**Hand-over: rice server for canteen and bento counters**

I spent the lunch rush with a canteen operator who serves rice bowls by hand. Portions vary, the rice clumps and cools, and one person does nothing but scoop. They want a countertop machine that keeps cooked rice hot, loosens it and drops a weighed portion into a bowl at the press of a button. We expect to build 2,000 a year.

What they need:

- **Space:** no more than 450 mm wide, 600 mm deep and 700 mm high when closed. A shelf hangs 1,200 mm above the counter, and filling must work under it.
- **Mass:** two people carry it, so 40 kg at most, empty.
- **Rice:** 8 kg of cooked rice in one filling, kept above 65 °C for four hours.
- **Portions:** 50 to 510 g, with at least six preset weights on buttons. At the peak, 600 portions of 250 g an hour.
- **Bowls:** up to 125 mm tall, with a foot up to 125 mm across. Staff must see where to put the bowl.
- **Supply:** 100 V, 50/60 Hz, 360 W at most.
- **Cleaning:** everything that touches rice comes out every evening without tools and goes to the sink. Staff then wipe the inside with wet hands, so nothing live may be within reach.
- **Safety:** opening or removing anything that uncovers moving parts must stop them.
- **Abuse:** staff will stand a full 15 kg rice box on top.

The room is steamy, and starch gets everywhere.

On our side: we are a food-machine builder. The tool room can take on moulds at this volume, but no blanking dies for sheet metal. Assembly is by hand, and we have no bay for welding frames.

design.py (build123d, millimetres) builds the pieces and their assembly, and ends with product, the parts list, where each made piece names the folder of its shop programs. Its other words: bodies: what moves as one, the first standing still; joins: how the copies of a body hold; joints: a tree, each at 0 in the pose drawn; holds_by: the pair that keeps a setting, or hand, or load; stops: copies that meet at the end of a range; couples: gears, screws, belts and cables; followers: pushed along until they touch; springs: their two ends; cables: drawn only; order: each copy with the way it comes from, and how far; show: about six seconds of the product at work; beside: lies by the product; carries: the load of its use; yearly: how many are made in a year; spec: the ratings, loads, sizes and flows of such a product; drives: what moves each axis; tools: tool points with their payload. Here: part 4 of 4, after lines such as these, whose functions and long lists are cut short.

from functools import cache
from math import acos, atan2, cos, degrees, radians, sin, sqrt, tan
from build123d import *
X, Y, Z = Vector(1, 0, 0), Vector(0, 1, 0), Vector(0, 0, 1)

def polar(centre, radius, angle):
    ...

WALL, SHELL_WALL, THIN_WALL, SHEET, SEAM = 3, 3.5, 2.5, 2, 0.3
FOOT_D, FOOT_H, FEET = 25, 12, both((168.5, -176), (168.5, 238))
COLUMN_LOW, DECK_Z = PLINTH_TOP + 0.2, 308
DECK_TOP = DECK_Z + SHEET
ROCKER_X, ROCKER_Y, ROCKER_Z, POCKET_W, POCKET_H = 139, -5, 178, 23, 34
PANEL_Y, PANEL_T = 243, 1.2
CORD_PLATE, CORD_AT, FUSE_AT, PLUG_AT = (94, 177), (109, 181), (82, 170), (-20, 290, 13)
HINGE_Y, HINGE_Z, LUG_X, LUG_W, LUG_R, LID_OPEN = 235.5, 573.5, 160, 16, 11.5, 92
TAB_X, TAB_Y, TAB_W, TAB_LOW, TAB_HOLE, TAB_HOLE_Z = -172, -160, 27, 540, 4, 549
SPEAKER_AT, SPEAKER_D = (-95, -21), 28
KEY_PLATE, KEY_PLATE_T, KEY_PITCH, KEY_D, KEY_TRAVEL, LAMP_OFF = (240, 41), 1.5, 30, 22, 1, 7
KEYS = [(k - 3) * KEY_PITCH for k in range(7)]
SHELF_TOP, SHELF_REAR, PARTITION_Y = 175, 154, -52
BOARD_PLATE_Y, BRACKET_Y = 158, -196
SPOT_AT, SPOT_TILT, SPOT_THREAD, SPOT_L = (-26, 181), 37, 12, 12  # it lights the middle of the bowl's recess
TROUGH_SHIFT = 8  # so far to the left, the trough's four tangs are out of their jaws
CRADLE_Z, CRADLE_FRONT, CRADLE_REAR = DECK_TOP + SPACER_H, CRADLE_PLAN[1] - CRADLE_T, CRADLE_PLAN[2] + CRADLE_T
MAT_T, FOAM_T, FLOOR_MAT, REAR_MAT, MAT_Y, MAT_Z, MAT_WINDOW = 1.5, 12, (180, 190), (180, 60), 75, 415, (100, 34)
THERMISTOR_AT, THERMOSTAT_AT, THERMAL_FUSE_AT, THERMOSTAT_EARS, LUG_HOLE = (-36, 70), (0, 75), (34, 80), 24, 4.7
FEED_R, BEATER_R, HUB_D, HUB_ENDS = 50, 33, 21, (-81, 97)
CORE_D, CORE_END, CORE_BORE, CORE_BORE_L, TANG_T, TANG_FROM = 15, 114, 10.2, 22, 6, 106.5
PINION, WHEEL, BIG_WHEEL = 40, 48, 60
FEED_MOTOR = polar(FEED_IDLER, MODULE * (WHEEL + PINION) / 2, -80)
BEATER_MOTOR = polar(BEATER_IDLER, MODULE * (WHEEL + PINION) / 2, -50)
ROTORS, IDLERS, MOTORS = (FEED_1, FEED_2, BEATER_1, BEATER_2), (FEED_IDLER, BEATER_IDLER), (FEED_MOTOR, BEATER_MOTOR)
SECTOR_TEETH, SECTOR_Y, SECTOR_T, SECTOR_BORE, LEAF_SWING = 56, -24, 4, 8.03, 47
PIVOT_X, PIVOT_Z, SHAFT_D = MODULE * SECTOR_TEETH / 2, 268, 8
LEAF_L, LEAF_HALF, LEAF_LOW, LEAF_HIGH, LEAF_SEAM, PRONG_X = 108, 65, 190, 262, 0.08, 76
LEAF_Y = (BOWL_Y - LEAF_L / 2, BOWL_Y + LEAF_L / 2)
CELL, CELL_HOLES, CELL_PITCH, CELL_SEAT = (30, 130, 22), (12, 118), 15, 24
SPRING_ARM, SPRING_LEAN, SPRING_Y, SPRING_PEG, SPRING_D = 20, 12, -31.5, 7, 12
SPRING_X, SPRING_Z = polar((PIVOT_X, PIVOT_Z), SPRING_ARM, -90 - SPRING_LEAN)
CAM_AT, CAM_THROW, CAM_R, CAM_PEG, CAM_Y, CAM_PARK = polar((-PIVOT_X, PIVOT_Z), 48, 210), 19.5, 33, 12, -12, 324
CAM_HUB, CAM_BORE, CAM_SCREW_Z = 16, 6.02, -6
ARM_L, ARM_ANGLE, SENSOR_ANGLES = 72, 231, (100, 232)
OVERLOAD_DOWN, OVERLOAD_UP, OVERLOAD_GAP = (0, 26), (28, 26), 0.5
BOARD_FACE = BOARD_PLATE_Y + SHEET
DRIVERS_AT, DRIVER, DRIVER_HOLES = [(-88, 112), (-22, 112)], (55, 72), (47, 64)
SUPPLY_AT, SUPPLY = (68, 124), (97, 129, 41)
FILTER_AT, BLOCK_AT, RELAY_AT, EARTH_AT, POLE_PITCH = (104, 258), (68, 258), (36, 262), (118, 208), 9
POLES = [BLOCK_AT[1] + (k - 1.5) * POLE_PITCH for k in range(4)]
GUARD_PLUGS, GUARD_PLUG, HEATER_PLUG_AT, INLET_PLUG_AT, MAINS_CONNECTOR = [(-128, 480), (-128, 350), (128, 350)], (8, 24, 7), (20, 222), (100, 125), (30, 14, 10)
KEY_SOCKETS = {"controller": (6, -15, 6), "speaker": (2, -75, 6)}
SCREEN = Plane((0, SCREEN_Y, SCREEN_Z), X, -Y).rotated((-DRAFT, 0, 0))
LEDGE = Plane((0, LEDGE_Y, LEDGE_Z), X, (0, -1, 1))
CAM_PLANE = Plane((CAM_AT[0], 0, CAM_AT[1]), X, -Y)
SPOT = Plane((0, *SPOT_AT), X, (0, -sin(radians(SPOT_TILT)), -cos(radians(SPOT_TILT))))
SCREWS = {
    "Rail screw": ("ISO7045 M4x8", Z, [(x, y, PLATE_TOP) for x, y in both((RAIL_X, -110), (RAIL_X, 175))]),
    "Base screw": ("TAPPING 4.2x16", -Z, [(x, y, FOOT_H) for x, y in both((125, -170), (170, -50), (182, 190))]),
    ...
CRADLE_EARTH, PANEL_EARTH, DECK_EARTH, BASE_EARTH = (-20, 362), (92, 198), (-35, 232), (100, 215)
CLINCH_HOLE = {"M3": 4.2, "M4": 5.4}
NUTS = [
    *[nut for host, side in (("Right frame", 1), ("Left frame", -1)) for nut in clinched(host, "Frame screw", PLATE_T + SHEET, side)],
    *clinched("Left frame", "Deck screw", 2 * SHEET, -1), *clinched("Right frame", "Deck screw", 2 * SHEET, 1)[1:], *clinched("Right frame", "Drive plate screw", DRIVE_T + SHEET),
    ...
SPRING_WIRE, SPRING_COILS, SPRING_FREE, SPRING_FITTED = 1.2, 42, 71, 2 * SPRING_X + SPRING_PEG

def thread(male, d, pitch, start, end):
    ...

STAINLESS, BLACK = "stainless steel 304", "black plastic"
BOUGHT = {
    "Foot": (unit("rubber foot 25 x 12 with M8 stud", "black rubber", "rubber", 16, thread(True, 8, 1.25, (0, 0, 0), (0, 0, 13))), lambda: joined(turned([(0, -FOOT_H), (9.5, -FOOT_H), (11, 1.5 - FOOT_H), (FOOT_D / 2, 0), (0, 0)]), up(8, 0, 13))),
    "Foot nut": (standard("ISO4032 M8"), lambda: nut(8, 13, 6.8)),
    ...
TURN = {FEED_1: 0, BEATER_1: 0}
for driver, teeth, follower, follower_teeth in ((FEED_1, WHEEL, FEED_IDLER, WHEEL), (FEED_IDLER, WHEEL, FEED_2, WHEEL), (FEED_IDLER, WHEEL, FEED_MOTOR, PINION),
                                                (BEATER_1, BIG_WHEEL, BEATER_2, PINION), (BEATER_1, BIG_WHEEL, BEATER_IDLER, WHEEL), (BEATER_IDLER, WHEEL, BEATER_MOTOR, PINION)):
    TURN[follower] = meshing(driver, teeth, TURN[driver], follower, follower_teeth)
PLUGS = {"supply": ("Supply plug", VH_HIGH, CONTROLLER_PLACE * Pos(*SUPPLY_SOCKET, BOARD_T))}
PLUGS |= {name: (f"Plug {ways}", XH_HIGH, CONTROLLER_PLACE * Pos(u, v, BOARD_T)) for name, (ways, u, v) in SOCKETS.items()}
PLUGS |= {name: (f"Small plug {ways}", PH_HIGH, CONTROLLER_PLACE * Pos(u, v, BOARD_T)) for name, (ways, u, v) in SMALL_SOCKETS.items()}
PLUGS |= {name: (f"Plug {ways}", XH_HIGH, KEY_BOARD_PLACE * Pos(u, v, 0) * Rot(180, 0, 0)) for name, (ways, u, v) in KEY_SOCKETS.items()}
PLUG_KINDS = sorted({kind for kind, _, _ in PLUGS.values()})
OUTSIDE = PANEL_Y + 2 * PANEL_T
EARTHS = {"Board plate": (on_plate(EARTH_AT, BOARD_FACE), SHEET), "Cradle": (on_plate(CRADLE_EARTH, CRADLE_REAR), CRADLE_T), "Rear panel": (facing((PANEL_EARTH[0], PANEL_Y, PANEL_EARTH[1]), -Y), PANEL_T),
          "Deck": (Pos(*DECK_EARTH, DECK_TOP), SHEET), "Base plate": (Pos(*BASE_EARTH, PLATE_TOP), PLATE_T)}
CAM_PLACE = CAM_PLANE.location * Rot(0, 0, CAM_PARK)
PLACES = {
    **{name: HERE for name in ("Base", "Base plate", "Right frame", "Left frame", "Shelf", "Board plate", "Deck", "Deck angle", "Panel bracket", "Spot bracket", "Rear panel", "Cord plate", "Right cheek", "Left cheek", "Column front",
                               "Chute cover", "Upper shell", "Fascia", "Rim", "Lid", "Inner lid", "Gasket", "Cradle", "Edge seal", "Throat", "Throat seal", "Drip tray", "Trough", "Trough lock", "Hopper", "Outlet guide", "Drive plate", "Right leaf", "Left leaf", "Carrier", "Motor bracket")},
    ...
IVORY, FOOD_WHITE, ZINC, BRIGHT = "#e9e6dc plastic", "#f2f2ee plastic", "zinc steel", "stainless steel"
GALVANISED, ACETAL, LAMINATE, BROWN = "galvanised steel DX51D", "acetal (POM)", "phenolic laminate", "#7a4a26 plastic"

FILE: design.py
MADE = {
    "Base": ("ABS", IVORY), "Right cheek": ("ABS V0", IVORY), "Left cheek": ("ABS V0", IVORY), "Column front": ("ABS V0", IVORY), "Chute cover": ("PC", "#2a2228 plastic"),
    "Upper shell": ("PC-ABS V0", IVORY), "Rim": ("PC-ABS V0", IVORY), "Lid": ("PC-ABS", IVORY), "Lid pad": ("ABS", "#f1efe8 plastic"), "Oval": ("PC", "#2e2e33 plastic"),
    "Fascia": ("ABS", "#5f6590 plastic"), "Bezel": ("PC", "#1c1c20 plastic"), "Key plate": ("ABS", "#d3deee plastic"), "Button": ("PC", "#f2bd2c plastic"),
    "Inner lid": ("PP", FOOD_WHITE), "Gasket": ("silicone", "white rubber"), "Hopper": ("PP", FOOD_WHITE), "Trough": ("PP", FOOD_WHITE), "Outlet guide": ("PP", "#35607a plastic"),
    "Right leaf": ("PP", "#4a62b8 plastic"), "Left leaf": ("PP", "#4a62b8 plastic"), "Feed rotor": (ACETAL, "#7fa6d9 plastic"), "Beater": (ACETAL, "#7fa6d9 plastic"), "Rotor core": (STAINLESS, BRIGHT),
    "Rotor bush": (ACETAL, FOOD_WHITE), "Shaft bush": (ACETAL, FOOD_WHITE),
    "Base plate": ("mild steel S235", "black paint"), "Rail": ("mild steel S235", "blackened steel"), "Right frame": (GALVANISED, ZINC), "Left frame": (GALVANISED, ZINC), "Board plate": (GALVANISED, ZINC),
    "Deck": ("steel DC01", "#e9e6dc paint"), "Deck angle": (GALVANISED, ZINC), "Post": ("free-cutting steel 11SMnPb30", ZINC), "Panel bracket": (GALVANISED, ZINC), "Spot bracket": (STAINLESS, BRIGHT),
    "Rear panel": ("steel DC01", "#e9e6dc paint"), "Cord plate": ("steel DC01", "#e9e6dc paint"), "Shelf": (STAINLESS, BRIGHT), "Cradle": ("aluminium 5052-H32", "aluminium"),
    "Floor insulation": ("foam", "light grey foam"), "Rear insulation": ("foam", "light grey foam"), "Drive plate": (STAINLESS, BRIGHT), "Retainer": (STAINLESS, BRIGHT),
    "Feed housing": ("aluminium 6061-T6", "aluminium"), "Beater housing": ("aluminium 6061-T6", "aluminium"), "Feed stub": ("stainless steel 303", BRIGHT), "Beater stub": ("stainless steel 303", BRIGHT),
    "Idler pin": ("stainless steel 303", BRIGHT), "Pinion": ("steel C45", "blackened steel"), "Wheel": ("steel C45", "blackened steel"), "Idler": (LAMINATE, BROWN), "Big wheel": (LAMINATE, BROWN),
    "Carrier": (STAINLESS, BRIGHT), "Motor bracket": (GALVANISED, ZINC), "Shutter shaft": (STAINLESS, BRIGHT), "Right sector": (ACETAL, FOOD_WHITE), "Left sector": ("PA6", BLACK), "Cam": ("zinc", "nickel"),
    "Shutter spring": (STAINLESS, BRIGHT), "Controller": ("FR4", "green plastic"), "Key board": ("FR4", "green plastic"),
    "Key membrane": ("TPE", "#f2bd2c plastic"), "Throat": ("PC-ABS V0", IVORY), "Left insulation": ("foam", "light grey foam"), "Right insulation": ("foam", "light grey foam"), "Cell spacer": (STAINLESS, BRIGHT),
    "Beater core": (STAINLESS, BRIGHT), "Beater bush": (ACETAL, FOOD_WHITE), "Rotor plug": (ACETAL, FOOD_WHITE), "Coupling jaw": ("phosphor bronze", "bronze"),
    "Trough lock": ("PP-GF30", "#7fa6d9 plastic"), "Drip tray": ("PP", "#35607a plastic"), "Tray runner": (STAINLESS, BRIGHT),
}
PLANNED = {"Shelf": {"threads": [thread(False, 4, 0.7, (*at, SHELF_TOP), (*at, SHELF_TOP - SHEET)) for at in (OVERLOAD_DOWN, OVERLOAD_UP)]},
           "Cam": {"threads": [thread(False, 4, 0.7, (CAM_HUB / 2, 0, CAM_SCREW_Z), (CAM_BORE / 2, 0, CAM_SCREW_Z))]}}


def folder(name):
    return name.lower().replace(" ", "_")


def copies(name):
    shape = BOUGHT[name][1]() if name in BOUGHT else globals()["make_" + folder(name)]()
    return [place * shape for place in PLACES[name]]


if __name__ == "__main__":
    assembly = Compound(children=[
        *copies("Base"),  # Base
        *copies("Right cheek"),  # Right cheek
        *copies("Left cheek"),  # Left cheek
        *copies("Column front"),  # Column front
        *copies("Chute cover"),  # Chute cover
        *copies("Upper shell"),  # Upper shell
        *copies("Rim"),  # Rim
        *copies("Lid"),  # Lid
        *copies("Lid pad"),  # Lid pad
        *copies("Oval"),  # Oval
        *copies("Fascia"),  # Fascia
        *copies("Bezel"),  # Bezel
        *copies("Key plate"),  # Key plate
        *copies("Key membrane"),  # Key membrane
        *copies("Button"),  # Button
        *copies("Inner lid"),  # Inner lid
        *copies("Gasket"),  # Gasket
        *copies("Hopper"),  # Hopper
        *copies("Trough"),  # Trough
        *copies("Trough lock"),  # Trough lock
        *copies("Outlet guide"),  # Outlet guide
        *copies("Drip tray"),  # Drip tray
        *copies("Tray runner"),  # Tray runner
        *copies("Right leaf"),  # Right leaf
        *copies("Left leaf"),  # Left leaf
        *copies("Feed rotor"),  # Feed rotor
        *copies("Beater"),  # Beater
        *copies("Rotor core"),  # Rotor core
        *copies("Beater core"),  # Beater core
        *copies("Rotor bush"),  # Rotor bush
        *copies("Beater bush"),  # Beater bush
        *copies("Rotor plug"),  # Rotor plug
        *copies("Shaft bush"),  # Shaft bush
        *copies("Base plate"),  # Base plate
        *copies("Rail"),  # Rail
        *copies("Right frame"),  # Right frame
        *copies("Left frame"),  # Left frame
        *copies("Board plate"),  # Board plate
        *copies("Deck"),  # Deck
        *copies("Deck angle"),  # Deck angle
        *copies("Post"),  # Post
        *copies("Panel bracket"),  # Panel bracket
        *copies("Spot bracket"),  # Spot bracket
        *copies("Rear panel"),  # Rear panel
        *copies("Cord plate"),  # Cord plate
        *copies("Shelf"),  # Shelf
        *copies("Cradle"),  # Cradle
        *copies("Throat"),  # Throat
        *copies("Floor insulation"),  # Floor insulation
        *copies("Rear insulation"),  # Rear insulation
        *copies("Left insulation"),  # Left insulation
        *copies("Right insulation"),  # Right insulation
        *copies("Drive plate"),  # Drive plate
        *copies("Retainer"),  # Retainer
        *copies("Feed housing"),  # Feed housing
        *copies("Beater housing"),  # Beater housing
        *copies("Feed stub"),  # Feed stub
        *copies("Beater stub"),  # Beater stub
        *copies("Coupling jaw"),  # Coupling jaw
        *copies("Idler pin"),  # Idler pin
        *copies("Pinion"),  # Pinion
        *copies("Wheel"),  # Wheel
        *copies("Idler"),  # Idler
        *copies("Big wheel"),  # Big wheel
        *copies("Carrier"),  # Carrier
        *copies("Cell spacer"),  # Cell spacer
        *copies("Motor bracket"),  # Motor bracket
        *copies("Shutter shaft"),  # Shutter shaft
        *copies("Right sector"),  # Right sector
        *copies("Left sector"),  # Left sector
        *copies("Cam"),  # Cam
        *copies("Shutter spring"),  # Shutter spring
        *copies("Controller"),  # Controller
        *copies("Key board"),  # Key board
        *copies("Foot"),  # Foot
        *copies("Foot nut"),  # Foot nut
        *copies("Lock nut"),  # Lock nut
        *copies("Earth nut"),  # Earth nut
        *copies("Earth washer"),  # Earth washer
        *copies("Earth stud"),  # Earth stud
        *copies("Sensor stud"),  # Sensor stud
        *copies("Sensor washer"),  # Sensor washer
        *copies("Sensor nut"),  # Sensor nut
        *copies("Guide pin"),  # Guide pin
        *copies("Clip nut"),  # Clip nut
        *copies("Standoff"),  # Standoff
        *copies("M3 nut"),  # M3 nut
        *copies("M4 nut"),  # M4 nut
        *copies("Lid insert"),  # Lid insert
        *copies("Thumb screw"),  # Thumb screw
        *copies("Thumb nut"),  # Thumb nut
        *copies("Hinge barrel"),  # Hinge barrel
        *copies("Hinge shaft"),  # Hinge shaft
        *copies("Drive pin"),  # Drive pin
        *copies("Cam screw"),  # Cam screw
        *copies("Cross pin"),  # Cross pin
        *copies("Jaw pin"),  # Jaw pin
        *copies("Shaft clip"),  # Shaft clip
        *copies("Idler clip"),  # Idler clip
        *copies("Washer"),  # Washer
        *copies("Feed bearing outer"),  # Feed bearing outer
        *copies("Feed bearing inner"),  # Feed bearing inner
        *copies("Beater bearing outer"),  # Beater bearing outer
        *copies("Beater bearing inner"),  # Beater bearing inner
        *copies("Lip seal"),  # Lip seal
        *copies("Plug ring"),  # Plug ring
        *copies("Edge seal"),  # Edge seal
        *copies("Throat seal"),  # Throat seal
        *copies("Feed collar"),  # Feed collar
        *copies("Beater collar"),  # Beater collar
        *copies("Feed key"),  # Feed key
        *copies("Small key"),  # Small key
        *copies("Feed motor"),  # Feed motor
        *copies("Feed motor shaft"),  # Feed motor shaft
        *copies("Beater motor"),  # Beater motor
        *copies("Beater motor shaft"),  # Beater motor shaft
        *copies("Shutter motor"),  # Shutter motor
        *copies("Shutter motor shaft"),  # Shutter motor shaft
        *copies("Load cell"),  # Load cell
        *copies("Photo-interrupter"),  # Photo-interrupter
        *copies("Reed switch"),  # Reed switch
        *copies("Interlock magnet"),  # Interlock magnet
        *copies("Cover magnet"),  # Cover magnet
        *copies("Guard magnet"),  # Guard magnet
        *copies("Keeper"),  # Keeper
        *copies("Rocker"),  # Rocker
        *copies("Display"),  # Display
        *copies("Speaker"),  # Speaker
        *copies("Key switch"),  # Key switch
        *copies("Key plunger"),  # Key plunger
        *copies("Spotlight"),  # Spotlight
        *copies("Panel nut"),  # Panel nut
        *copies("Fuse holder"),  # Fuse holder
        *copies("Cord gland"),  # Cord gland
        *copies("Gland nut"),  # Gland nut
        *copies("Grommet"),  # Grommet
        *copies("Small grommet"),  # Small grommet
        *copies("Cheek grommet"),  # Cheek grommet
        *copies("Plate grommet"),  # Plate grommet
        *copies("Housing grommet"),  # Housing grommet
        *copies("Cord clip"),  # Cord clip
        *copies("Cradle spacer"),  # Cradle spacer
        *copies("Floor heater"),  # Floor heater
        *copies("Rear heater"),  # Rear heater
        *copies("Thermostat"),  # Thermostat
        *copies("Thermal fuse"),  # Thermal fuse
        *copies("Thermistor"),  # Thermistor
        *copies("Power supply"),  # Power supply
        *copies("Supply terminals"),  # Supply terminals
        *copies("Mains plug"),  # Mains plug
        *copies("Mains filter"),  # Mains filter
        *copies("Terminal block"),  # Terminal block
        *copies("Terminal"),  # Terminal
        *copies("Heater relay"),  # Heater relay
        *copies("Motor driver"),  # Motor driver
        *copies("Supply plug"),  # Supply plug
        *copies("Plug 2"),  # Plug 2
        *copies("Plug 3"),  # Plug 3
        *copies("Plug 4"),  # Plug 4
        *copies("Plug 5"),  # Plug 5
        *copies("Plug 6"),  # Plug 6
        *copies("Plug 7"),  # Plug 7
        *copies("Small plug 2"),  # Small plug 2
        *copies("Small plug 3"),  # Small plug 3
        *copies("Inlet plug"),  # Inlet plug
        *copies("Guard plug"),  # Guard plug
        *copies("Heater plug"),  # Heater plug
        *copies("Rail screw"),  # Rail screw
        *copies("Base screw"),  # Base screw
        *copies("Frame screw"),  # Frame screw
        *copies("Right shelf screw"),  # Right shelf screw
        *copies("Left shelf screw"),  # Left shelf screw
        *copies("Plate screw"),  # Plate screw
        *copies("Hanger screw"),  # Hanger screw
        *copies("Drive plate screw"),  # Drive plate screw
        *copies("Angle screw"),  # Angle screw
        *copies("Motor screw"),  # Motor screw
        *copies("Idler screw"),  # Idler screw
        *copies("Housing screw"),  # Housing screw
        *copies("Gear screw"),  # Gear screw
        *copies("Front screw"),  # Front screw
        *copies("Deck screw"),  # Deck screw
        *copies("Chute screw"),  # Chute screw
        *copies("Runner screw"),  # Runner screw
        *copies("Post screw"),  # Post screw
        *copies("Spacer screw"),  # Spacer screw
        *copies("Cradle screw"),  # Cradle screw
        *copies("Bracket screw"),  # Bracket screw
        *copies("Spot screw"),  # Spot screw
        *copies("Fascia screw"),  # Fascia screw
        *copies("Display screw"),  # Display screw
        *copies("Key board screw"),  # Key board screw
        *copies("Rim screw"),  # Rim screw
        *copies("Panel screw"),  # Panel screw
        *copies("Cell screw"),  # Cell screw
        *copies("Carrier screw"),  # Carrier screw
        *copies("Up stop screw"),  # Up stop screw
        *copies("Down stop screw"),  # Down stop screw
        *copies("Motor bracket screw"),  # Motor bracket screw
        *copies("Shutter motor screw"),  # Shutter motor screw
        *copies("Sensor screw"),  # Sensor screw
        *copies("Board screw"),  # Board screw
        *copies("Unit screw"),  # Unit screw
    ])


def each(*names):
    """Copies by name: a piece's name stands for all of its copies."""
    return [copy for name in names for copy in ([f"{name}-{k + 1}" for k in range(len(PLACES[name]))] if name in PLACES else [name])]


def put(names, way=None, travel=30, **more):
    step = {"put": each(*([names] if isinstance(names, str) else names)), **more}
    return step | {"from": list(way), "travel": travel} if way else step


def drive_in(*jobs):
    return [put(job, SCREWS[job][1], 45) for job in jobs]


def aside(name, steps, *way, **more):
    """A group that is built on the bench, and then goes in as one."""
    return [{"group": name, "steps": steps}, put("@" + name, *way, **more)]


HOSTS = {"Right runner": "Tray runner-1", "Left runner": "Tray runner-2"}
NUT_COPIES = [(f"{size} nut-{k + 1}", host, way) for size in CLINCH_HOLE for k, (host, _, _, way) in enumerate(nut for nut in NUTS if nut[1] == size)]
STUD_COPIES = {host: k + 1 for k, host in enumerate(EARTHS)}


def fitted(host):
    """A sheet, and the nuts and earth stud that are pressed into it."""
    steps = [put(HOSTS.get(host, host))] + [put(copy, way, 6) for copy, name, way in NUT_COPIES if name == host]
    if host in EARTHS:
        n, way = STUD_COPIES[host], Plane(EARTHS[host][0]).z_dir
        steps += [put(f"Earth stud-{n}", -way, 15), put(f"Earth washer-{n}", way, 15), put(f"Earth nut-{n}", way, 15)]
    return steps


def pairs(first, second, how):
    a, b = each(first), each(second)
    return [[copy, b[k * len(b) // len(a)], how] for k, copy in enumerate(a)]


ROTOR_JOINTS = ("front feed", "rear feed", "beater 1", "beater 2")
ROTOR_GEARS, ROTOR_KEYS = ("Wheel-1", "Wheel-2", "Big wheel-1", "Pinion-1"), ("Feed key-1", "Feed key-2", "Small key-1", "Small key-2")
ROTOR_BLADES, ROTOR_CORES = each("Feed rotor", "Beater"), each("Rotor core", "Beater core")
KINDS = [("Feed", 1), ("Feed", 2), ("Beater", 1), ("Beater", 2)]
KEY_PLUGS = [f"Plug {ways}-{len(PLACES[f'Plug {ways}'])}" for ways, _, _ in KEY_SOCKETS.values()]
CONTROLLER_PLUGS = [copy for copy in each(*PLUG_KINDS) if copy not in KEY_PLUGS]


def cartridge(k):
    kind, n = KINDS[k]
    bearings = [put([f"{kind} bearing {part}-{2 * n - i}" for part in ("outer", "inner")], X) for i in (1, 0)]
    stub_unit = aside(f"{ROTOR_JOINTS[k]} stub", [put(f"{kind} stub-{n}"), put(f"Coupling jaw-{k + 1}", -X), put(f"Jaw pin-{k + 1}", (0, *polar((0, 0), 1, TURN[ROTORS[k]])))], -X, 60)
    return aside(f"{ROTOR_JOINTS[k]} cartridge", [put(f"{kind} housing-{n}"), put(f"Lip seal-{k + 1}", X), *bearings, *stub_unit], X, 70)


def loose_rotor(k):
    """It is lowered into the trough, pushed to the right through its bush, and pinned by its plug."""
    rotor_unit = aside(f"{ROTOR_JOINTS[k]} rotor", [put(ROTOR_CORES[k]), put(ROTOR_BLADES[k], X, 230)], path=[[HUB_ENDS[1] - CORE_END, 0, 0], [0, 0, 160]])
    return rotor_unit + aside(f"{ROTOR_JOINTS[k]} plug", [put(f"Rotor plug-{k + 1}"), put(f"Plug ring-{k + 1}", in_place="opened")], -X, 60)


def hinge(name, at, axis, **more):
    return {"name": name, "type": "hinge", "on": "frame", "moves": name, "at": list(at), "axis": list(axis), **more}


def mesh(follows, drive, teeth, drive_teeth, *between):
    return {"follows": follows, "drive": drive, "ratio": -drive_teeth / teeth, "between": list(between)}


def lead(d, finish, *points):
    """A cable along straight runs, with each corner rounded."""
    points, through = [Vector(p) for p in points], []
    for k, p in enumerate(points):
        runs = [(q - p) * s for q, s in ((points[k - 1], -1), (points[(k + 1) % len(points)], 1))]
        if k in (0, len(points) - 1):
            through.append((p, runs[k == 0]))
        else:
            room = [run.length * (0.9 if end else 0.48) for run, end in zip(runs, (k == 1, k == len(points) - 2))]
            through += [(p + run.normalized() * s * min(4.5 * d, *room), run) for run, s in zip(runs, (-1, 1))]
    return {"d": d, "finish": finish, "through": [["frame", [round(v, 2) for v in p], [round(v, 3) for v in way.normalized()]] for p, way in through]}

def plug(name, out):
    """The top of a plug, and a point that far above it."""
    _, high, place = PLUGS[name]
    return [(place * Pos(0, 0, high + h)).position for h in (0, out)]


def to_deck(name, x, y, lane, z):
    """From a plug of the controller up through the deck, and into a lane along its left side."""
    top = plug(name, 0)[0]
    return [top, (top.X, y, top.Z), *([(x, y, top.Z)] if abs(top.X - x) > 1 else []), (x, y, z), (lane, y, z)]


def to_scale(name, x, z, out):
    """From a plug of the controller through the board plate."""
    top, bend = plug(name, out)
    return [top, bend, (x, bend.Y, z), (x, 142, z)]


def to_rocker(y, z, lane, pole):
    """Through the right frame, and forward behind the cheek to a tab of the rocker."""
    return [(lane, y, z), (lane, 36, z), (ROCKER_X + pole + 4, 18, ROCKER_Z + (5 if z > ROCKER_Z else -5)), (ROCKER_X + pole, ROCKER_Y + 17, ROCKER_Z + (5 if z > ROCKER_Z else -5))]


def pole(number, across, y):
    """A pole of the terminal block, and a point behind it: 1 and 2 come from the rocker, 3 and 4 from the filter."""
    return [(BLOCK_AT[0] + across, depth, POLES[number - 1]) for depth in (BOARD_FACE + 14, y)]


def from_cord(across, outward):
    """A core of the mains cord, where the sheath ends inside the gland's nut."""
    return [(CORD_AT[0] + across, SHEATH_END, CORD_AT[1] + outward)]


def sensor_lead(angle, side):
    return [(CAM_PLANE.location * Rot(0, 0, angle) * Pos(40, side * off, 11)).position for off in (24, 5)]


def guard_plug(k, end, across):
    """A pole at the upper or lower end of a guard plug, and a point beyond it."""
    x, z = GUARD_PLUGS[k]
    return [(x + across, BRACKET_Y + SHEET + 3, z + end * (GUARD_PLUG[1] / 2 + out)) for out in (0, 9)]


def heater_plug(end, across):
    x, y = HEATER_PLUG_AT
    return [(x + end * (MAINS_CONNECTOR[0] / 2 + out), y + across, DECK_TOP + 5) for out in (0, 10)]


def inlet_plug(end, across, beyond):
    """A pole at the upper or lower end of the plug on the rear panel, and a point beyond it."""
    x, z = INLET_PLUG_AT
    return [(x + across, PANEL_Y - 5, z + end * (MAINS_CONNECTOR[0] / 2 + out)) for out in (0, beyond)]


SUPPLY_TOP = BOARD_FACE + SUPPLY[2] + 7
LIVE, NEUTRAL, EARTH, GREY, DARK = "brown rubber", "blue rubber", "green rubber", "grey rubber", "black rubber"
EARTH_POINT, ELBOW, SHEATH_END = (EARTH_AT[0], BOARD_PLATE_Y + 12, EARTH_AT[1]), (CORD_AT[0], OUTSIDE + 7, CORD_AT[1]), OUTSIDE - 13
PANEL_POINT = (PANEL_EARTH[0], PANEL_Y + PANEL_T - 12, PANEL_EARTH[1])

#   100 V, 3.6 A: cord > fuse > inlet plug > rocker > filter, on the terminal block > power supply, and > heater relay > heater plug > thermostat > thermal fuse > both heaters (1.8 A). Earth goes to the stud beside the gland, from there to a stud on the board plate, and on to the supply and to studs on the cradle, deck and base plate.
#     The rear panel stands 130 off on the loops of live and neutral, to be unplugged, and 280 on the earth's, which is the last to go taut and stays on.
#   24 V, 6.3 A, from the power supply on two cores of AWG 18 to the supply plug, fused at 5 A: controller and spotlight (0.2 A); the stop relay's coil through the four reed switches in series (lid and hopper on one guard plug, chute cover and right cheek on one each).
#   24 V, 4.6 A at most, behind the stop relay: feed driver (limit set to 1.6 A), beater driver (limit set to 2 A), the shutter motor's bridge on the controller (limit 0.95 A), and the heater relay's input. Opening any guard drops them all.
#   5 V, 0.5 A, from the controller's converter: microcontroller, load cell and its converter, thermistor, display, key board and speaker.
#   Each brushless motor's cable carries its three phases and its Hall signals to its driver card, which takes its speed (PWM) and its direction from the controller, and gives back its alarm.
CABLES = [
    lead(7, GREY, ELBOW, (CORD_AT[0], OUTSIDE + 7, 80), (CORD_AT[0], 292, 3.6), (50, 320, 3.6), Vector(PLUG_AT) + X * 30, PLUG_AT),
    lead(7, GREY, ELBOW, *from_cord(0, 0)),
    lead(2.5, LIVE, *from_cord(-1.3, -0.7), (107.7, 223, 180.3), (87, 223, 171)),
    lead(2.5, LIVE, (82, 217.4, 170), (82, 207, 170), (94, 209, 155), *inlet_plug(1, -3, 13)[::-1]),
    lead(2.5, NEUTRAL, *from_cord(1.3, -0.7), (110.3, 216, 180.3), (108, 216, 158), *inlet_plug(1, 3, 13)[::-1]),
    lead(2.5, LIVE, *inlet_plug(-1, -3, 46), (110, 207, 64), (110, 206, 168), (128, 202, 174), *to_rocker(202, 174, 152, -3.5)),
    lead(2.5, NEUTRAL, *inlet_plug(-1, 3, 42), (118, 212, 68), (118, 211, 160), (127, 209, 175), *to_rocker(209, 175, 157, 3.5)),
    lead(2.5, EARTH, *from_cord(0, 1.5), (109, 219, 185), (PANEL_EARTH[0], 219, PANEL_EARTH[1]), PANEL_POINT),
    lead(2.5, LIVE, *pole(1, 0, 202), (124, 202, 196), (126, 202, 182), *to_rocker(202, 182, 152, -3.5)),
    lead(2.5, NEUTRAL, *pole(2, 0, 208), (120, 208, 182), *to_rocker(208, 182, 157, 3.5)),
    *[lead(2, colour, (FILTER_AT[0] - 20, 168, z), (BLOCK_AT[0] + 7.5, 168, z)) for colour, z in zip((LIVE, NEUTRAL, NEUTRAL, LIVE), POLES)],
    lead(2.5, LIVE, *pole(4, 4, 192), (77, 213, POLES[3]), (76, 220, 230), (75, 220, 182), (75, SUPPLY_TOP, 182)),
    lead(2.5, NEUTRAL, *pole(3, -4, 212), (62, 220, 230), (62, 220, 180), (62, SUPPLY_TOP, 180)),
    lead(2.5, EARTH, EARTH_POINT, (116, 186, 206), (104, 186, 202), (104, 186, SUPPLY_AT[1] + SUPPLY[1] / 2)),
    lead(2.5, LIVE, *pole(4, -2, 198), (46, 198, 272), (46, 182, 272)),
    lead(2.5, LIVE, (48, 182, 252), (48, 219, 252), (66, 219, 280), (66, 219, 328), (50, 219, 328), *heater_plug(1, -3)[::-1]),
    lead(2.5, NEUTRAL, *pole(3, 3.5, 226), (68, 226, 290), (68, 226, 332), (50, 225, 332), *heater_plug(1, 3)[::-1]),
    lead(2.5, LIVE, *heater_plug(-1, -3), (-5, 200, 318), (-5, MAT_Y, 318), (-5, MAT_Y, 329)),
    lead(2, LIVE, (4, MAT_Y, 329), (4, MAT_Y, 321), (19, 69, 321), (19, 71, 337), (25, 71, 337)),
    lead(2, LIVE, (43, 71, 337), (47.5, 71, 337), (47.5, 71, 320), (50, 181, 320), (50, 181, 332)),
    lead(2, LIVE, (50, 185, 335), (50, 208, 335), (20, 216, 374), (-32, 216, 374), (-32, CRADLE_REAR + 8, 374)),
    lead(2, NEUTRAL, *heater_plug(-1, 3), (-12, 222, 326), (4, 204, 326), (32, 200, 335), (32, 185, 335)),
    lead(2, NEUTRAL, (29, 185, 334), (29, 194, 334), (-50, 216, 340), (-50, 216, 374), (-50, CRADLE_REAR + 8, 374)),
    lead(2.5, EARTH, EARTH_POINT, (120, 226, 210), (75, 226, 262), (75, 222, 290), (75, 222, 345), (-20, 230, 362), (CRADLE_EARTH[0], CRADLE_REAR + 10.5, CRADLE_EARTH[1])),
    lead(2.5, EARTH, PANEL_POINT, (104, 230, 202), (131, 230, 198), (131, 230, 56), (131, 190, 56), (131, 189, 206), EARTH_POINT),
    lead(2.5, EARTH, (CRADLE_EARTH[0], CRADLE_REAR + 10.5, CRADLE_EARTH[1]), (-30, 226, 358), (*DECK_EARTH, 345), (*DECK_EARTH, DECK_Z + 12)),
    lead(2.5, EARTH, EARTH_POINT, (126, 186, 204), (126, 186, 75), (126, BASE_EARTH[1], 60), (*BASE_EARTH, 50), (*BASE_EARTH, FOOT_H + 12)),
    lead(4, DARK, (32, SUPPLY_TOP, 180), (32, 222, 180), *plug("supply", 35.9)[::-1]),
    *[lead(4, GREY, *plug(name, 22), (x, 201.6, z + 26), (x, 179.6, z + 26)) for name, (x, z) in zip(("feed", "beater"), DRIVERS_AT)],
    lead(5, DARK, (53, FEED_MOTOR[0], 270), (28, FEED_MOTOR[0], 270), (51, 120, 218), (51, 217, 218), (51, 217, 52), (20, 194, 52), (DRIVERS_AT[0][0], 194, 52), (DRIVERS_AT[0][0], 194, 86), (DRIVERS_AT[0][0], 179.6, 86)),
    lead(5, DARK, (75, BEATER_MOTOR[0] + 28, BEATER_MOTOR[1]), (75, 68, BEATER_MOTOR[1]), (56, 118, 211), (56, 227, 211), (56, 227, 52), (20, 201, 52), (DRIVERS_AT[1][0], 201, 52), (DRIVERS_AT[1][0], 201, 86), (DRIVERS_AT[1][0], 179.6, 86)),
    lead(2.5, DARK, *to_scale("shutter", 23, 214, 13), (CAM_AT[0], 130, CAM_AT[1]), (CAM_AT[0], 60, CAM_AT[1])),
    lead(4, GREY, *to_scale("cell", 24, 206, 20)[:3], (24, 142, 206), (24, 100, 206), (40, 85, 196), (40, 118, 186), (CELL[0] / 2, 118, 186)),
    lead(2.5, GREY, *to_scale("open", 29, 209, 26), (-129.5, 142, 228), (-129.5, 10, 228), (-129.5, -11, 228), sensor_lead(SENSOR_ANGLES[1], -1)[1]),
    lead(2.5, GREY, *to_scale("shut", 28, 215, 31), (-129.5, 146, 278), (-129.5, -11, 278), sensor_lead(SENSOR_ANGLES[0], 1)[1]),
    lead(2.5, DARK, *plug("heater", 18), (24, 197.6, 274), (24, 182, 274)),
    lead(2, GREY, *to_deck("thermistor", -98, 215, -60, 328), (-60, 190, 320), (THERMISTOR_AT[0], 120, 320), (THERMISTOR_AT[0], 88, 322), (THERMISTOR_AT[0], 88, 338), (THERMISTOR_AT[0], 84, 338)),
    lead(2.5, DARK, *to_scale("spot", 20, 210, 38), (-36, 110, 210), (-36, 70, 184), (-36, -8, 184), (-12, -10, 196), SPOT.origin - SPOT.z_dir * (SPOT_L + 6), SPOT.origin - SPOT.z_dir * SPOT_L),
    lead(3.5, GREY, *to_deck("keys", -104, 222, -140, 328), (-140, -178, 328), (-140, -182, 372), (-15, -184, 372), *plug("controller", 34)[::-1]),
    lead(3.5, GREY, *to_deck("display", -93, 222, -146, 334), (-146, -171, 334), (-146, -180, 398), (-107, -182, 398), (-103, -203, 398), (20, -203, 398), (20, -215, 416), SCREEN.from_local_coords((20, -20, -8))),
    *[lead(1.2, colour, *(Vector(p) + X * off for p in (*plug("speaker", 12), (-95, -205, 410), (-95, -205, 462), SCREEN.from_local_coords((*SPEAKER_AT, -THIN_WALL - 6))))) for colour, off in (("red rubber", 1.25), (DARK, -1.25))],
    lead(2, DARK, *to_deck("interlock", -104, 216.5, -152, 318), (-152, -150, 318), (-152, -182, 345), (-152, -186, 440), *guard_plug(0, -1, -2)[::-1]),
    lead(2, DARK, *guard_plug(0, 1, -2), (-160, -176, 504), (-172, -150, 420), (-167, -108, 420), (-167, -108, 547.5), (-165, TAB_Y + 11.5, 547.5)),  # with a loop, so that the rim lifts clear before it is unplugged
    lead(2, DARK, (-158, TAB_Y + 11.5, 547.5), (-158, -81.5, 547.5)),
    lead(2, DARK, (-165, -81.5, 547.5), (-163, -112, 547.5), (-163, -112, 426), (-168, -147, 426), (-158, -172, 508), *guard_plug(0, 1, 2)[::-1]),
    lead(2, DARK, *guard_plug(0, -1, 2), (130, -191, 459), *guard_plug(2, 1, 2)[::-1]),
    lead(2, DARK, *guard_plug(2, 1, -2), (126, -191, 453), (-126, -191, 453), *guard_plug(1, 1, 2)[::-1]),
    lead(2, DARK, *guard_plug(2, -1, 2), (145.5, -155, 326), (145.5, -68.5, 239.5), (145.5, -59.5, 239.5)),  # down through the deck's window to the right cheek's reed
    lead(2, DARK, *guard_plug(2, -1, -2), (145.5, -152, 328), (145.5, -68.5, 244.5), (145.5, -59.5, 244.5)),
    lead(2, DARK, *guard_plug(1, -1, 2), (-120, -148, 328), (-120, -148, 291), (-111, -183, 291), (-111, -183, 279.5)),
    lead(2, DARK, *guard_plug(1, -1, -2), (-124, -148, 324), (-124, -148, 294), (-116, -183, 294), (-116, -183, 279.5)),
    lead(2, DARK, *to_deck("interlock", -106.5, 226, -156, 315), (-156, -154, 315), (-148, -186, 340), (-146, -188, 378), *guard_plug(1, 1, -2)[::-1]),
]


product = {
    "name": "Rice portioning robot",
    "yearly": 2000,
    "pieces": {name: {"folder": folder(name), "material": material, "finish": finish, **PLANNED.get(name, {})} for name, (material, finish) in MADE.items()} | {name: entry for name, (entry, _) in BOUGHT.items()},
    "bodies": {
        "frame": ["Base plate-1"],
        "lid": each("Lid", "Lid pad", "Oval", "Inner lid", "Gasket", "Lid insert", "Thumb screw", "Hinge shaft", "Interlock magnet-1"),
        **{name: [f"{kind} stub-{n}", f"{kind} collar-{n}", f"{kind} bearing inner-{2 * n - 1}", f"{kind} bearing inner-{2 * n}", ROTOR_GEARS[k], ROTOR_KEYS[k], ROTOR_BLADES[k], ROTOR_CORES[k], f"Washer-{k + 1}", f"Gear screw-{k + 1}",
                  f"Coupling jaw-{k + 1}", f"Jaw pin-{k + 1}"]
           for k, (name, (kind, n)) in enumerate(zip(ROTOR_JOINTS, KINDS))},
        "feed idler": ["Idler-1"],
        "beater idler": ["Idler-2"],
        "feed motor": ["Feed motor shaft-1", "Pinion-2", "Small key-3", "Washer-5", "Gear screw-5"],
        "beater motor": ["Beater motor shaft-1", "Pinion-3", "Small key-4", "Washer-6", "Gear screw-6"],
        "shutter cam": ["Shutter motor shaft-1", "Cam-1", "Cam screw-1"],
        **{f"{hand.lower()} leaf": [f"{hand} leaf-1", f"{hand} sector-1", f"Shutter shaft-{n}", f"Cross pin-{n}", f"Drive pin-{n}", f"Shaft clip-{n}", f"Thumb nut-{n}"] for hand, n in (("Right", 1), ("Left", 2))},
        **{f"key {n}": [f"Button-{n}", f"Key plunger-{n}"] for n in range(1, len(KEYS) + 1)},
    },
    # "glue" is adhesive tape on the key plate, which is changed with its board, and on the reed switches, plugs, clip, heaters and foam
    "joins": [
        *pairs("Lid pad", "Lid", "glue"), ["Oval-1", "Lid-1", "glue"], *pairs("Lid insert", "Lid", "press"), *pairs("Hinge shaft", "Lid", "press"), *pairs("Hinge barrel", "Rim", "press"),
        ["Interlock magnet-1", "Lid-1", "glue"], ["Interlock magnet-2", "Hopper-1", "snap"], ["Guard magnet-1", "Chute cover-1", "glue"], ["Guard magnet-2", "Right cheek-1", "glue"], ["Reed switch-1", "Rim-1", "glue"], ["Reed switch-2", "Rim-1", "glue"], ["Reed switch-3", "Column front-1", "glue"], ["Reed switch-4", "Drive plate-1", "glue"],
        *pairs("Cover magnet", "Chute cover", "glue"), *pairs("Keeper", "Column front", "glue"), *pairs("Cover magnet", "Keeper", "magnet"), ["Rocker-1", "Column front-1", "snap"],
        ["Key plate-1", "Fascia-1", "glue"], ["Key membrane-1", "Key plate-1", "overmould"], ["Speaker-1", "Fascia-1", "glue"], *pairs("Key switch", "Key board", "solder"), *pairs("Button", "Key plunger", "press"), ["Cord clip-1", "Rear panel-1", "glue"],
        *[[copy, "Key board-1", "solder"] for copy in KEY_PLUGS], *[[copy, "Controller-1", "solder"] for copy in CONTROLLER_PLUGS],
        *pairs("Standoff", "Board plate", "press"), *[[f"Earth stud-{n}", f"{host}-1", "press"] for host, n in STUD_COPIES.items()], *[[copy, HOSTS.get(host, f"{host}-1"), "press"] for copy, host, _ in NUT_COPIES],
        *[[copy, f"{wall}-1", "snap"] for copy, wall in zip(each("Grommet", "Small grommet"), ("Deck", "Deck", "Board plate", "Board plate", "Right frame", "Deck"))],
        ["Floor heater-1", "Cradle-1", "glue"], ["Rear heater-1", "Cradle-1", "glue"], ["Floor insulation-1", "Floor heater-1", "glue"], ["Rear insulation-1", "Rear heater-1", "glue"],
        *[[copy, "Cradle-1", "glue"] for copy in each("Rear insulation-2", "Left insulation", "Right insulation")], ["Throat seal-1", "Throat-1", "press"], ["Edge seal-1", "Cradle-1", "press"],
        *pairs("Sensor stud", "Cradle", "weld"), *pairs("Guide pin", "Cradle", "press"), *pairs("Housing grommet", "Cradle", "snap"), *pairs("Guard plug", "Panel bracket", "glue"), ["Heater plug-1", "Deck-1", "glue"], ["Inlet plug-1", "Rear panel-1", "glue"],
        *[join for copy, wall, hand in zip(each("Cheek grommet", "Plate grommet"), ("Right frame", "Left frame", "Left frame", "Drive plate"), ("Right", "Left", "Left", "Right"))
          for join in ([copy, f"{wall}-1", "snap"], [f"{hand} cheek-1", copy, "press"])],
        *[[copy, lug, "clamp"] for copy, lug in zip(each("Clip nut"), 2 * each("Right cheek", "Left cheek") + 2 * each("Column front"))],
        ["Trough-1", "Cradle-1", "rests"], ["Hopper-1", "Trough-1", "rests"], ["Trough lock-1", "Cradle-1", "rests"], ["Outlet guide-1", "Drip tray-1", "rests"], *[["Drip tray-1", runner, "rests"] for runner in each("Tray runner")],
        *pairs("Rotor bush", "Trough", "snap"), *pairs("Beater bush", "Trough", "snap"),
        *[[copy, insert, "overmould"] for copy, insert in zip(ROTOR_BLADES, ROTOR_CORES)],
        *[[f"Jaw pin-{k + 1}", f"{kind} stub-{n}", "press"] for k, (kind, n) in enumerate(KINDS)], *pairs("Plug ring", "Trough", "press"),
        *[[f"Lip seal-{k + 1}", f"{kind} housing-{n}", "press"] for k, (kind, n) in enumerate(KINDS)],
        *pairs("Shaft bush", "Carrier", "press"), *pairs("Cross pin", "Shutter shaft", "press"), *pairs("Drive pin", "Shutter shaft", "press"),
    ],
    "joints": [
        hinge("lid", (0, HINGE_Y, HINGE_Z), -X, range=[0, LID_OPEN], holds_by=["Hinge shaft-1", "Hinge barrel-1"]),
        *[hinge(name, (0, *at), X) for name, at in zip(ROTOR_JOINTS + ("feed idler", "beater idler", "feed motor", "beater motor"), ROTORS + IDLERS + MOTORS)],
        hinge("shutter cam", CAM_PLANE.origin, -Y),
        hinge("left leaf", (-PIVOT_X, 0, PIVOT_Z), Y, range=[0, LEAF_SWING]),
        hinge("right leaf", (PIVOT_X, 0, PIVOT_Z), Y, range=[-LEAF_SWING, 0]),
        *[{"name": f"key {k + 1}", "type": "slide", "on": "frame", "moves": f"key {k + 1}", "at": list(LEDGE.from_local_coords((x, 0, 0))), "axis": list(-LEDGE.z_dir), "range": [0, KEY_TRAVEL],
           "holds_by": [f"Key plunger-{k + 1}", f"Key switch-{k + 1}"]} for k, x in enumerate(KEYS)],
    ],
    "stops": [
        {"joint": "lid", "at": 0, "between": ["Lid-1", "Rim-1"]}, {"joint": "lid", "at": LID_OPEN, "between": ["Lid-1", "Rim-1"]},
        {"joint": "left leaf", "at": 0, "between": ["Left leaf-1", "Right leaf-1"]}, {"joint": "left leaf", "at": LEAF_SWING, "between": ["Left sector-1", "Carrier-1"]},
        *[{"joint": f"key {n}", "at": at, "between": between} for n in range(1, len(KEYS) + 1) for at, between in ((0, [f"Button-{n}", "Key membrane-1"]), (KEY_TRAVEL, [f"Key plunger-{n}", f"Key switch-{n}"]))],
    ],
    "couples": [
        mesh("feed idler", "front feed", WHEEL, WHEEL, "Idler-1", "Wheel-1"), mesh("rear feed", "feed idler", WHEEL, WHEEL, "Wheel-2", "Idler-1"), mesh("feed motor", "feed idler", PINION, WHEEL, "Pinion-2", "Idler-1"),
        mesh("beater 2", "beater 1", PINION, BIG_WHEEL, "Pinion-1", "Big wheel-1"), mesh("beater idler", "beater 1", WHEEL, BIG_WHEEL, "Idler-2", "Big wheel-1"), mesh("beater motor", "beater idler", PINION, WHEEL, "Pinion-3", "Idler-2"),
        mesh("right leaf", "left leaf", SECTOR_TEETH, SECTOR_TEETH, "Right sector-1", "Left sector-1"),
    ],
    "followers": [{"joint": "left leaf", "between": ["Left sector-1", "Cam-1"], "toward": -1}],
    "springs": [{"copy": "Shutter spring-1", "from": ["left leaf", [-SPRING_FITTED / 2, SPRING_Y, SPRING_Z]], "to": ["right leaf", [SPRING_FITTED / 2, SPRING_Y, SPRING_Z]]}],
    # Feed: 6 N m (the gearhead's rating) x 48/40 x 0.9, at 2500 / 100 x 40/48 rpm. The motor gives the shafts 5 N m an ampere, so the driver's limit of 1.6 A cuts a jam off at 8 N m. The fingers sweep the floor forward.
    # Beaters: 0.076 N m x 15 x 0.9 x 60/40 x 0.9, at 2500 / 15 x 40/60 rpm. They run under the hood, in what the feed brings them, and only while the cam is parked and nothing leans on the scale.
    # Both trains stop where they are when the portion has its weight, and back off from a jam. Nothing is parked: with hopper and lock lifted out, the trough slides 8 to the left,
    # which frees the tangs at any angle and without power, and lifts out with its rotors. Going in, a tang that misses its slot pushes its plug out; its rotor is turned by hand, and the plug pressed home.
    # The laminate gears carry 26 MPa in the teeth and 37 MPa on the key at the peaks, against about 29 reversed and 60.
    # Shutter: 0.015 N m x 50 x 0.75, at 5000 / 50 rpm. The cam opens on its long side, in 0.38 s with 0.22 N m, and lets the spring shut on its short side, with 24 N at most on the 98 N cell.
    # The bucket holds 0.77 L, and is centred over the spot of light. Portions over 300 g are weighed and dropped in two halves.
    # Warmth: the insulated cradle, at 85 C, surrounds the trough and warms the air round the hopper. It passes about 30 W to rice at 70 C, which loses about 21 W through lid and outlet.
    "drives": [
        {"joint": "front feed", "by": ["Feed motor-1", "Feed motor shaft-1"], "rated": 6.5, "peak": 8, "speed": 125, "brake": False},
        {"joint": "beater 1", "by": ["Beater motor-1", "Beater motor shaft-1"], "rated": 1.4, "peak": 2, "speed": 667, "brake": False},
        {"joint": "shutter cam", "by": ["Shutter motor-1", "Shutter motor shaft-1"], "rated": 0.56, "peak": 1.2, "speed": 600, "brake": False},
    ],
    "tools": [{"on": "Left leaf-1", "at": [-20, sum(LEAF_Y) / 2, LEAF_LOW + 12], "payload_kg": 0.51}],
    "carries": [{"on": ["Trough-1"], "newtons": 100}, {"on": ["Lid-1"], "newtons": 150}],
    "beside": ["Mains plug-1"],
    "cables": CABLES,
    "order": [
        *fitted("Base plate"), put("Rail", -Z), *drive_in("Rail screw"), put("Foot", -Z), put("Foot nut", Z), put("Base", Z), *drive_in("Base screw"),
        *aside("right frame", [*fitted("Right frame"), put("Cheek grommet-1", X)], Z, 60), *aside("left frame", [*fitted("Left frame"), put(["Cheek grommet-2", "Cheek grommet-3"], -X)], Z, 60), *drive_in("Frame screw"),
        *aside("scale", [
            *fitted("Shelf"), put(["Cell spacer-1", "Lock nut-1"], Z), put("Load cell", Z), *drive_in("Cell screw"), put("Cell spacer-2", Z),
            *aside("spotlight", [put("Spot bracket"), put("Spotlight", SPOT.z_dir), put("Panel nut-1", -SPOT.z_dir)], -Z, 30), *drive_in("Spot screw"),
            *aside("carrier", [put("Carrier"), put(["Shaft bush-1", "Shaft bush-3"], Y, 10), put(["Shaft bush-2", "Shaft bush-4"], -Y, 10),
                               put("Left sector", path=[[0, 8, 0], [0, 0, 100]]), put("Right sector", path=[[0, 8, 0], [0, 0, 100]]), put("Shutter shaft", Y, 270), put(["Cross pin", "Drive pin"], Z), put("Shaft clip", Z),
                               put("Shutter spring", path=[[0, 0, -20], [140, 0, 0]])], Y, 360),
            *drive_in("Carrier screw", "Up stop screw"),
            *aside("down stop", [put("Down stop screw"), put("Lock nut-2", Z)], -Z, 30),
            *aside("shutter drive", [*fitted("Motor bracket"), put(["Shutter motor", "Shutter motor shaft"], Y), *drive_in("Shutter motor screw"), put("Cam", -Y), put("Cam screw", Plane(CAM_PLACE).x_dir, 8),
                                     *[put(f"Photo-interrupter-{k + 1}", (cos(radians(a)), 0, sin(radians(a)))) for k, a in enumerate(SENSOR_ANGLES)], *drive_in("Sensor screw")], path=[[0, 7, 0], [-100, 0, 0]]),
            *drive_in("Motor bracket screw")], Y, 460),
        *drive_in("Right shelf screw", "Left shelf screw"), put("Grommet-5", X),
        *aside("column front", [put("Column front"), put(["Rocker", "Keeper"], -Y, 60), put(["Reed switch-3", "Clip nut-5", "Clip nut-6"], Y, 14)], -Y, 260), *drive_in("Front screw"),
        *aside("drive", [
            put("Drive plate"), put(["Plate grommet", "Reed switch-4"], X), *aside("deck angle", fitted("Deck angle"), -X), *drive_in("Angle screw"), put(["Feed motor", "Feed motor shaft"], -X, 40), put(["Beater motor", "Beater motor shaft"], -X, 40), *drive_in("Motor screw"),
            put("Idler pin", X), put(["Washer-7", "Washer-8"], -X), *drive_in("Idler screw"), put("Idler", X), put("Idler clip", -Z, 12),
            put("Small key-3", (0, *polar((0, 0), 1, TURN[FEED_MOTOR])), 8), put("Small key-4", (0, *polar((0, 0), 1, TURN[BEATER_MOTOR])), 8),
            put(["Pinion-2", "Pinion-3"], X), put(["Washer-5", "Washer-6"], X), put(["Gear screw-5", "Gear screw-6"], X)], X, 150),
        *drive_in("Drive plate screw"),
        *aside("deck", [*fitted("Deck"), *aside("right runner", fitted("Right runner"), -Z), *aside("left runner", fitted("Left runner"), -Z), *drive_in("Runner screw"),
                        put(["Post", "Cradle spacer", "Panel bracket", "Heater plug", "Grommet-1", "Grommet-2", "Small grommet"], Z), put("Guard plug", Y),
                        *drive_in("Post screw", "Spacer screw", "Bracket screw")], Z, 200),
        *drive_in("Deck screw", "Chute screw"), *aside("throat", [put("Throat"), put("Throat seal", Z)], Z, 240),
        *aside("board plate", [*fitted("Board plate"), put("Standoff", -Y), put(["Grommet-3", "Grommet-4"], Y)], Y, 120), *drive_in("Plate screw", "Hanger screw"),
        *aside("cradle", [*fitted("Cradle"), put("Sensor stud", -Z), put(["Guide pin-1", "Guide pin-3"], X), put(["Guide pin-2", "Guide pin-4"], -X), put("Housing grommet", -X), put("Edge seal", Z),
                          put(["Floor heater", "Thermistor", "Thermostat", "Thermal fuse"], -Z), put("Sensor washer", -Z), put("Sensor nut", -Z), put("Floor insulation", -Z), put("Rear heater", Y),
                          put("Rear insulation-1", Y), put("Rear insulation-2", -Y), put("Left insulation", -X), put("Right insulation", X)], Z, 240),
        *[step for k in range(len(ROTORS)) for step in cartridge(k)], put("Retainer", X), *drive_in("Housing screw", "Cradle screw"), put(["Feed collar", "Beater collar"], X), put(ROTOR_KEYS, Y, 8),
        put("Wheel", X), put("Big wheel", X), put(ROTOR_GEARS[3], X), put([f"Washer-{n}" for n in range(1, 5)], X), put([f"Gear screw-{n}" for n in range(1, 5)], X),
        put(["Power supply", "Supply terminals"], Y, 100), put(["Terminal block", "Terminal"], Y, 100), put(["Mains filter", "Heater relay", "Motor driver"], Y, 100), *drive_in("Unit screw"),
        *aside("controller", [put("Controller"), put(CONTROLLER_PLUGS, Y)], Y, 100), *drive_in("Board screw"),
        put("Upper shell", Z, 260),
        *aside("fascia", [
            put("Fascia"), put("Bezel", SCREEN.z_dir), put(["Display", "Speaker"], -SCREEN.z_dir), *drive_in("Display screw"),
            *aside("keys", [put("Key plate"), put("Key membrane", -LEDGE.z_dir),
                            *aside("key board", [put("Key board"), put(["Key switch", "Key plunger"], LEDGE.z_dir), put("Button", LEDGE.z_dir), put(KEY_PLUGS, -LEDGE.z_dir)], -LEDGE.z_dir, 30), *drive_in("Key board screw")], LEDGE.z_dir, 40)], -Y, 60),
        *drive_in("Fascia screw"),
        *aside("rim", [put("Rim"), put(["Reed switch-1", "Reed switch-2"], -Z)], Z, 120), *drive_in("Rim screw"),
        put("Drip tray", -Y, 190), put("Outlet guide", Z, 300),
        *aside("trough", [put("Trough"), put(["Rotor bush", "Beater bush"], X), *[step for k in range(len(ROTORS)) for step in loose_rotor(k)]], path=[[-TROUGH_SHIFT, 0, 0], [0, 0, 260]]),
        put("Trough lock", path=[[0, 0, 86], [4.5, 0, 0], [0, 0, 160]]),
        *aside("hopper", [put("Hopper"), put("Interlock magnet-2", -Z, 5)], Z, 220),
        put("Left leaf", -Y, 200), put("Right leaf", -Y, 200), put("Thumb nut", -Y, 60),
        *aside("chute cover", [put("Chute cover"), put(["Cover magnet", "Guard magnet-1"], Y)], -Y, 60),
        *aside("lid", [put("Lid"), put(["Lid pad", "Oval"], Z), put(["Lid insert", "Interlock magnet-1"], -Z),
                       *aside("inner lid", [put("Inner lid"), put("Gasket", in_place="opened")], -Z, 60), put("Thumb screw", -Z, 50)], Z, 60),
        put(["Hinge barrel-1", "Hinge shaft-1"], X, 70), put(["Hinge barrel-2", "Hinge shaft-2"], -X, 70),
        *aside("right cheek", [put("Right cheek"), put(["Clip nut-1", "Clip nut-3", "Guard magnet-2"], -X)], X, 60), *aside("left cheek", [put("Left cheek"), put(["Clip nut-2", "Clip nut-4"], X)], -X, 60),
        *aside("rear panel", [*fitted("Rear panel"), put(["Cord plate", "Cord clip"], Y), put("Inlet plug", -Y), put(["Cord gland", "Fuse holder"], Y, 40), put(["Gland nut", "Panel nut-2"], -Y, 40)], Y, 60),
        put([f"Washer-{n}" for n in range(9, 13)], Y), *drive_in("Panel screw"),
        put("Mains plug", Y),
    ],
    "show": [
        {"move": {"lid": 90}, "seconds": 1.2},
        {"move": {"front feed": -180, "beater 1": 900}, "seconds": 1.5, "steady": True},
        {"move": {"lid": 0}, "seconds": 1},
        {"move": {"key 4": KEY_TRAVEL}, "light": True, "seconds": 0.3},
        {"move": {"key 4": 0, "shutter cam": -228}, "seconds": 1.2},
        {"move": {"shutter cam": -360}, "seconds": 0.8},
    ],
    "spec": {"size": [394, 526, 609.5], "grams": 32000, "volts": 100, "watts": 360, "hot": {"Floor heater-1": 85, "Rear heater-1": 85},
             "loads": [{"joint": "front feed", "newton_metres": 6.5}, {"joint": "beater 1", "newton_metres": 1.4}, {"joint": "shutter cam", "newton_metres": 0.56}]},
}
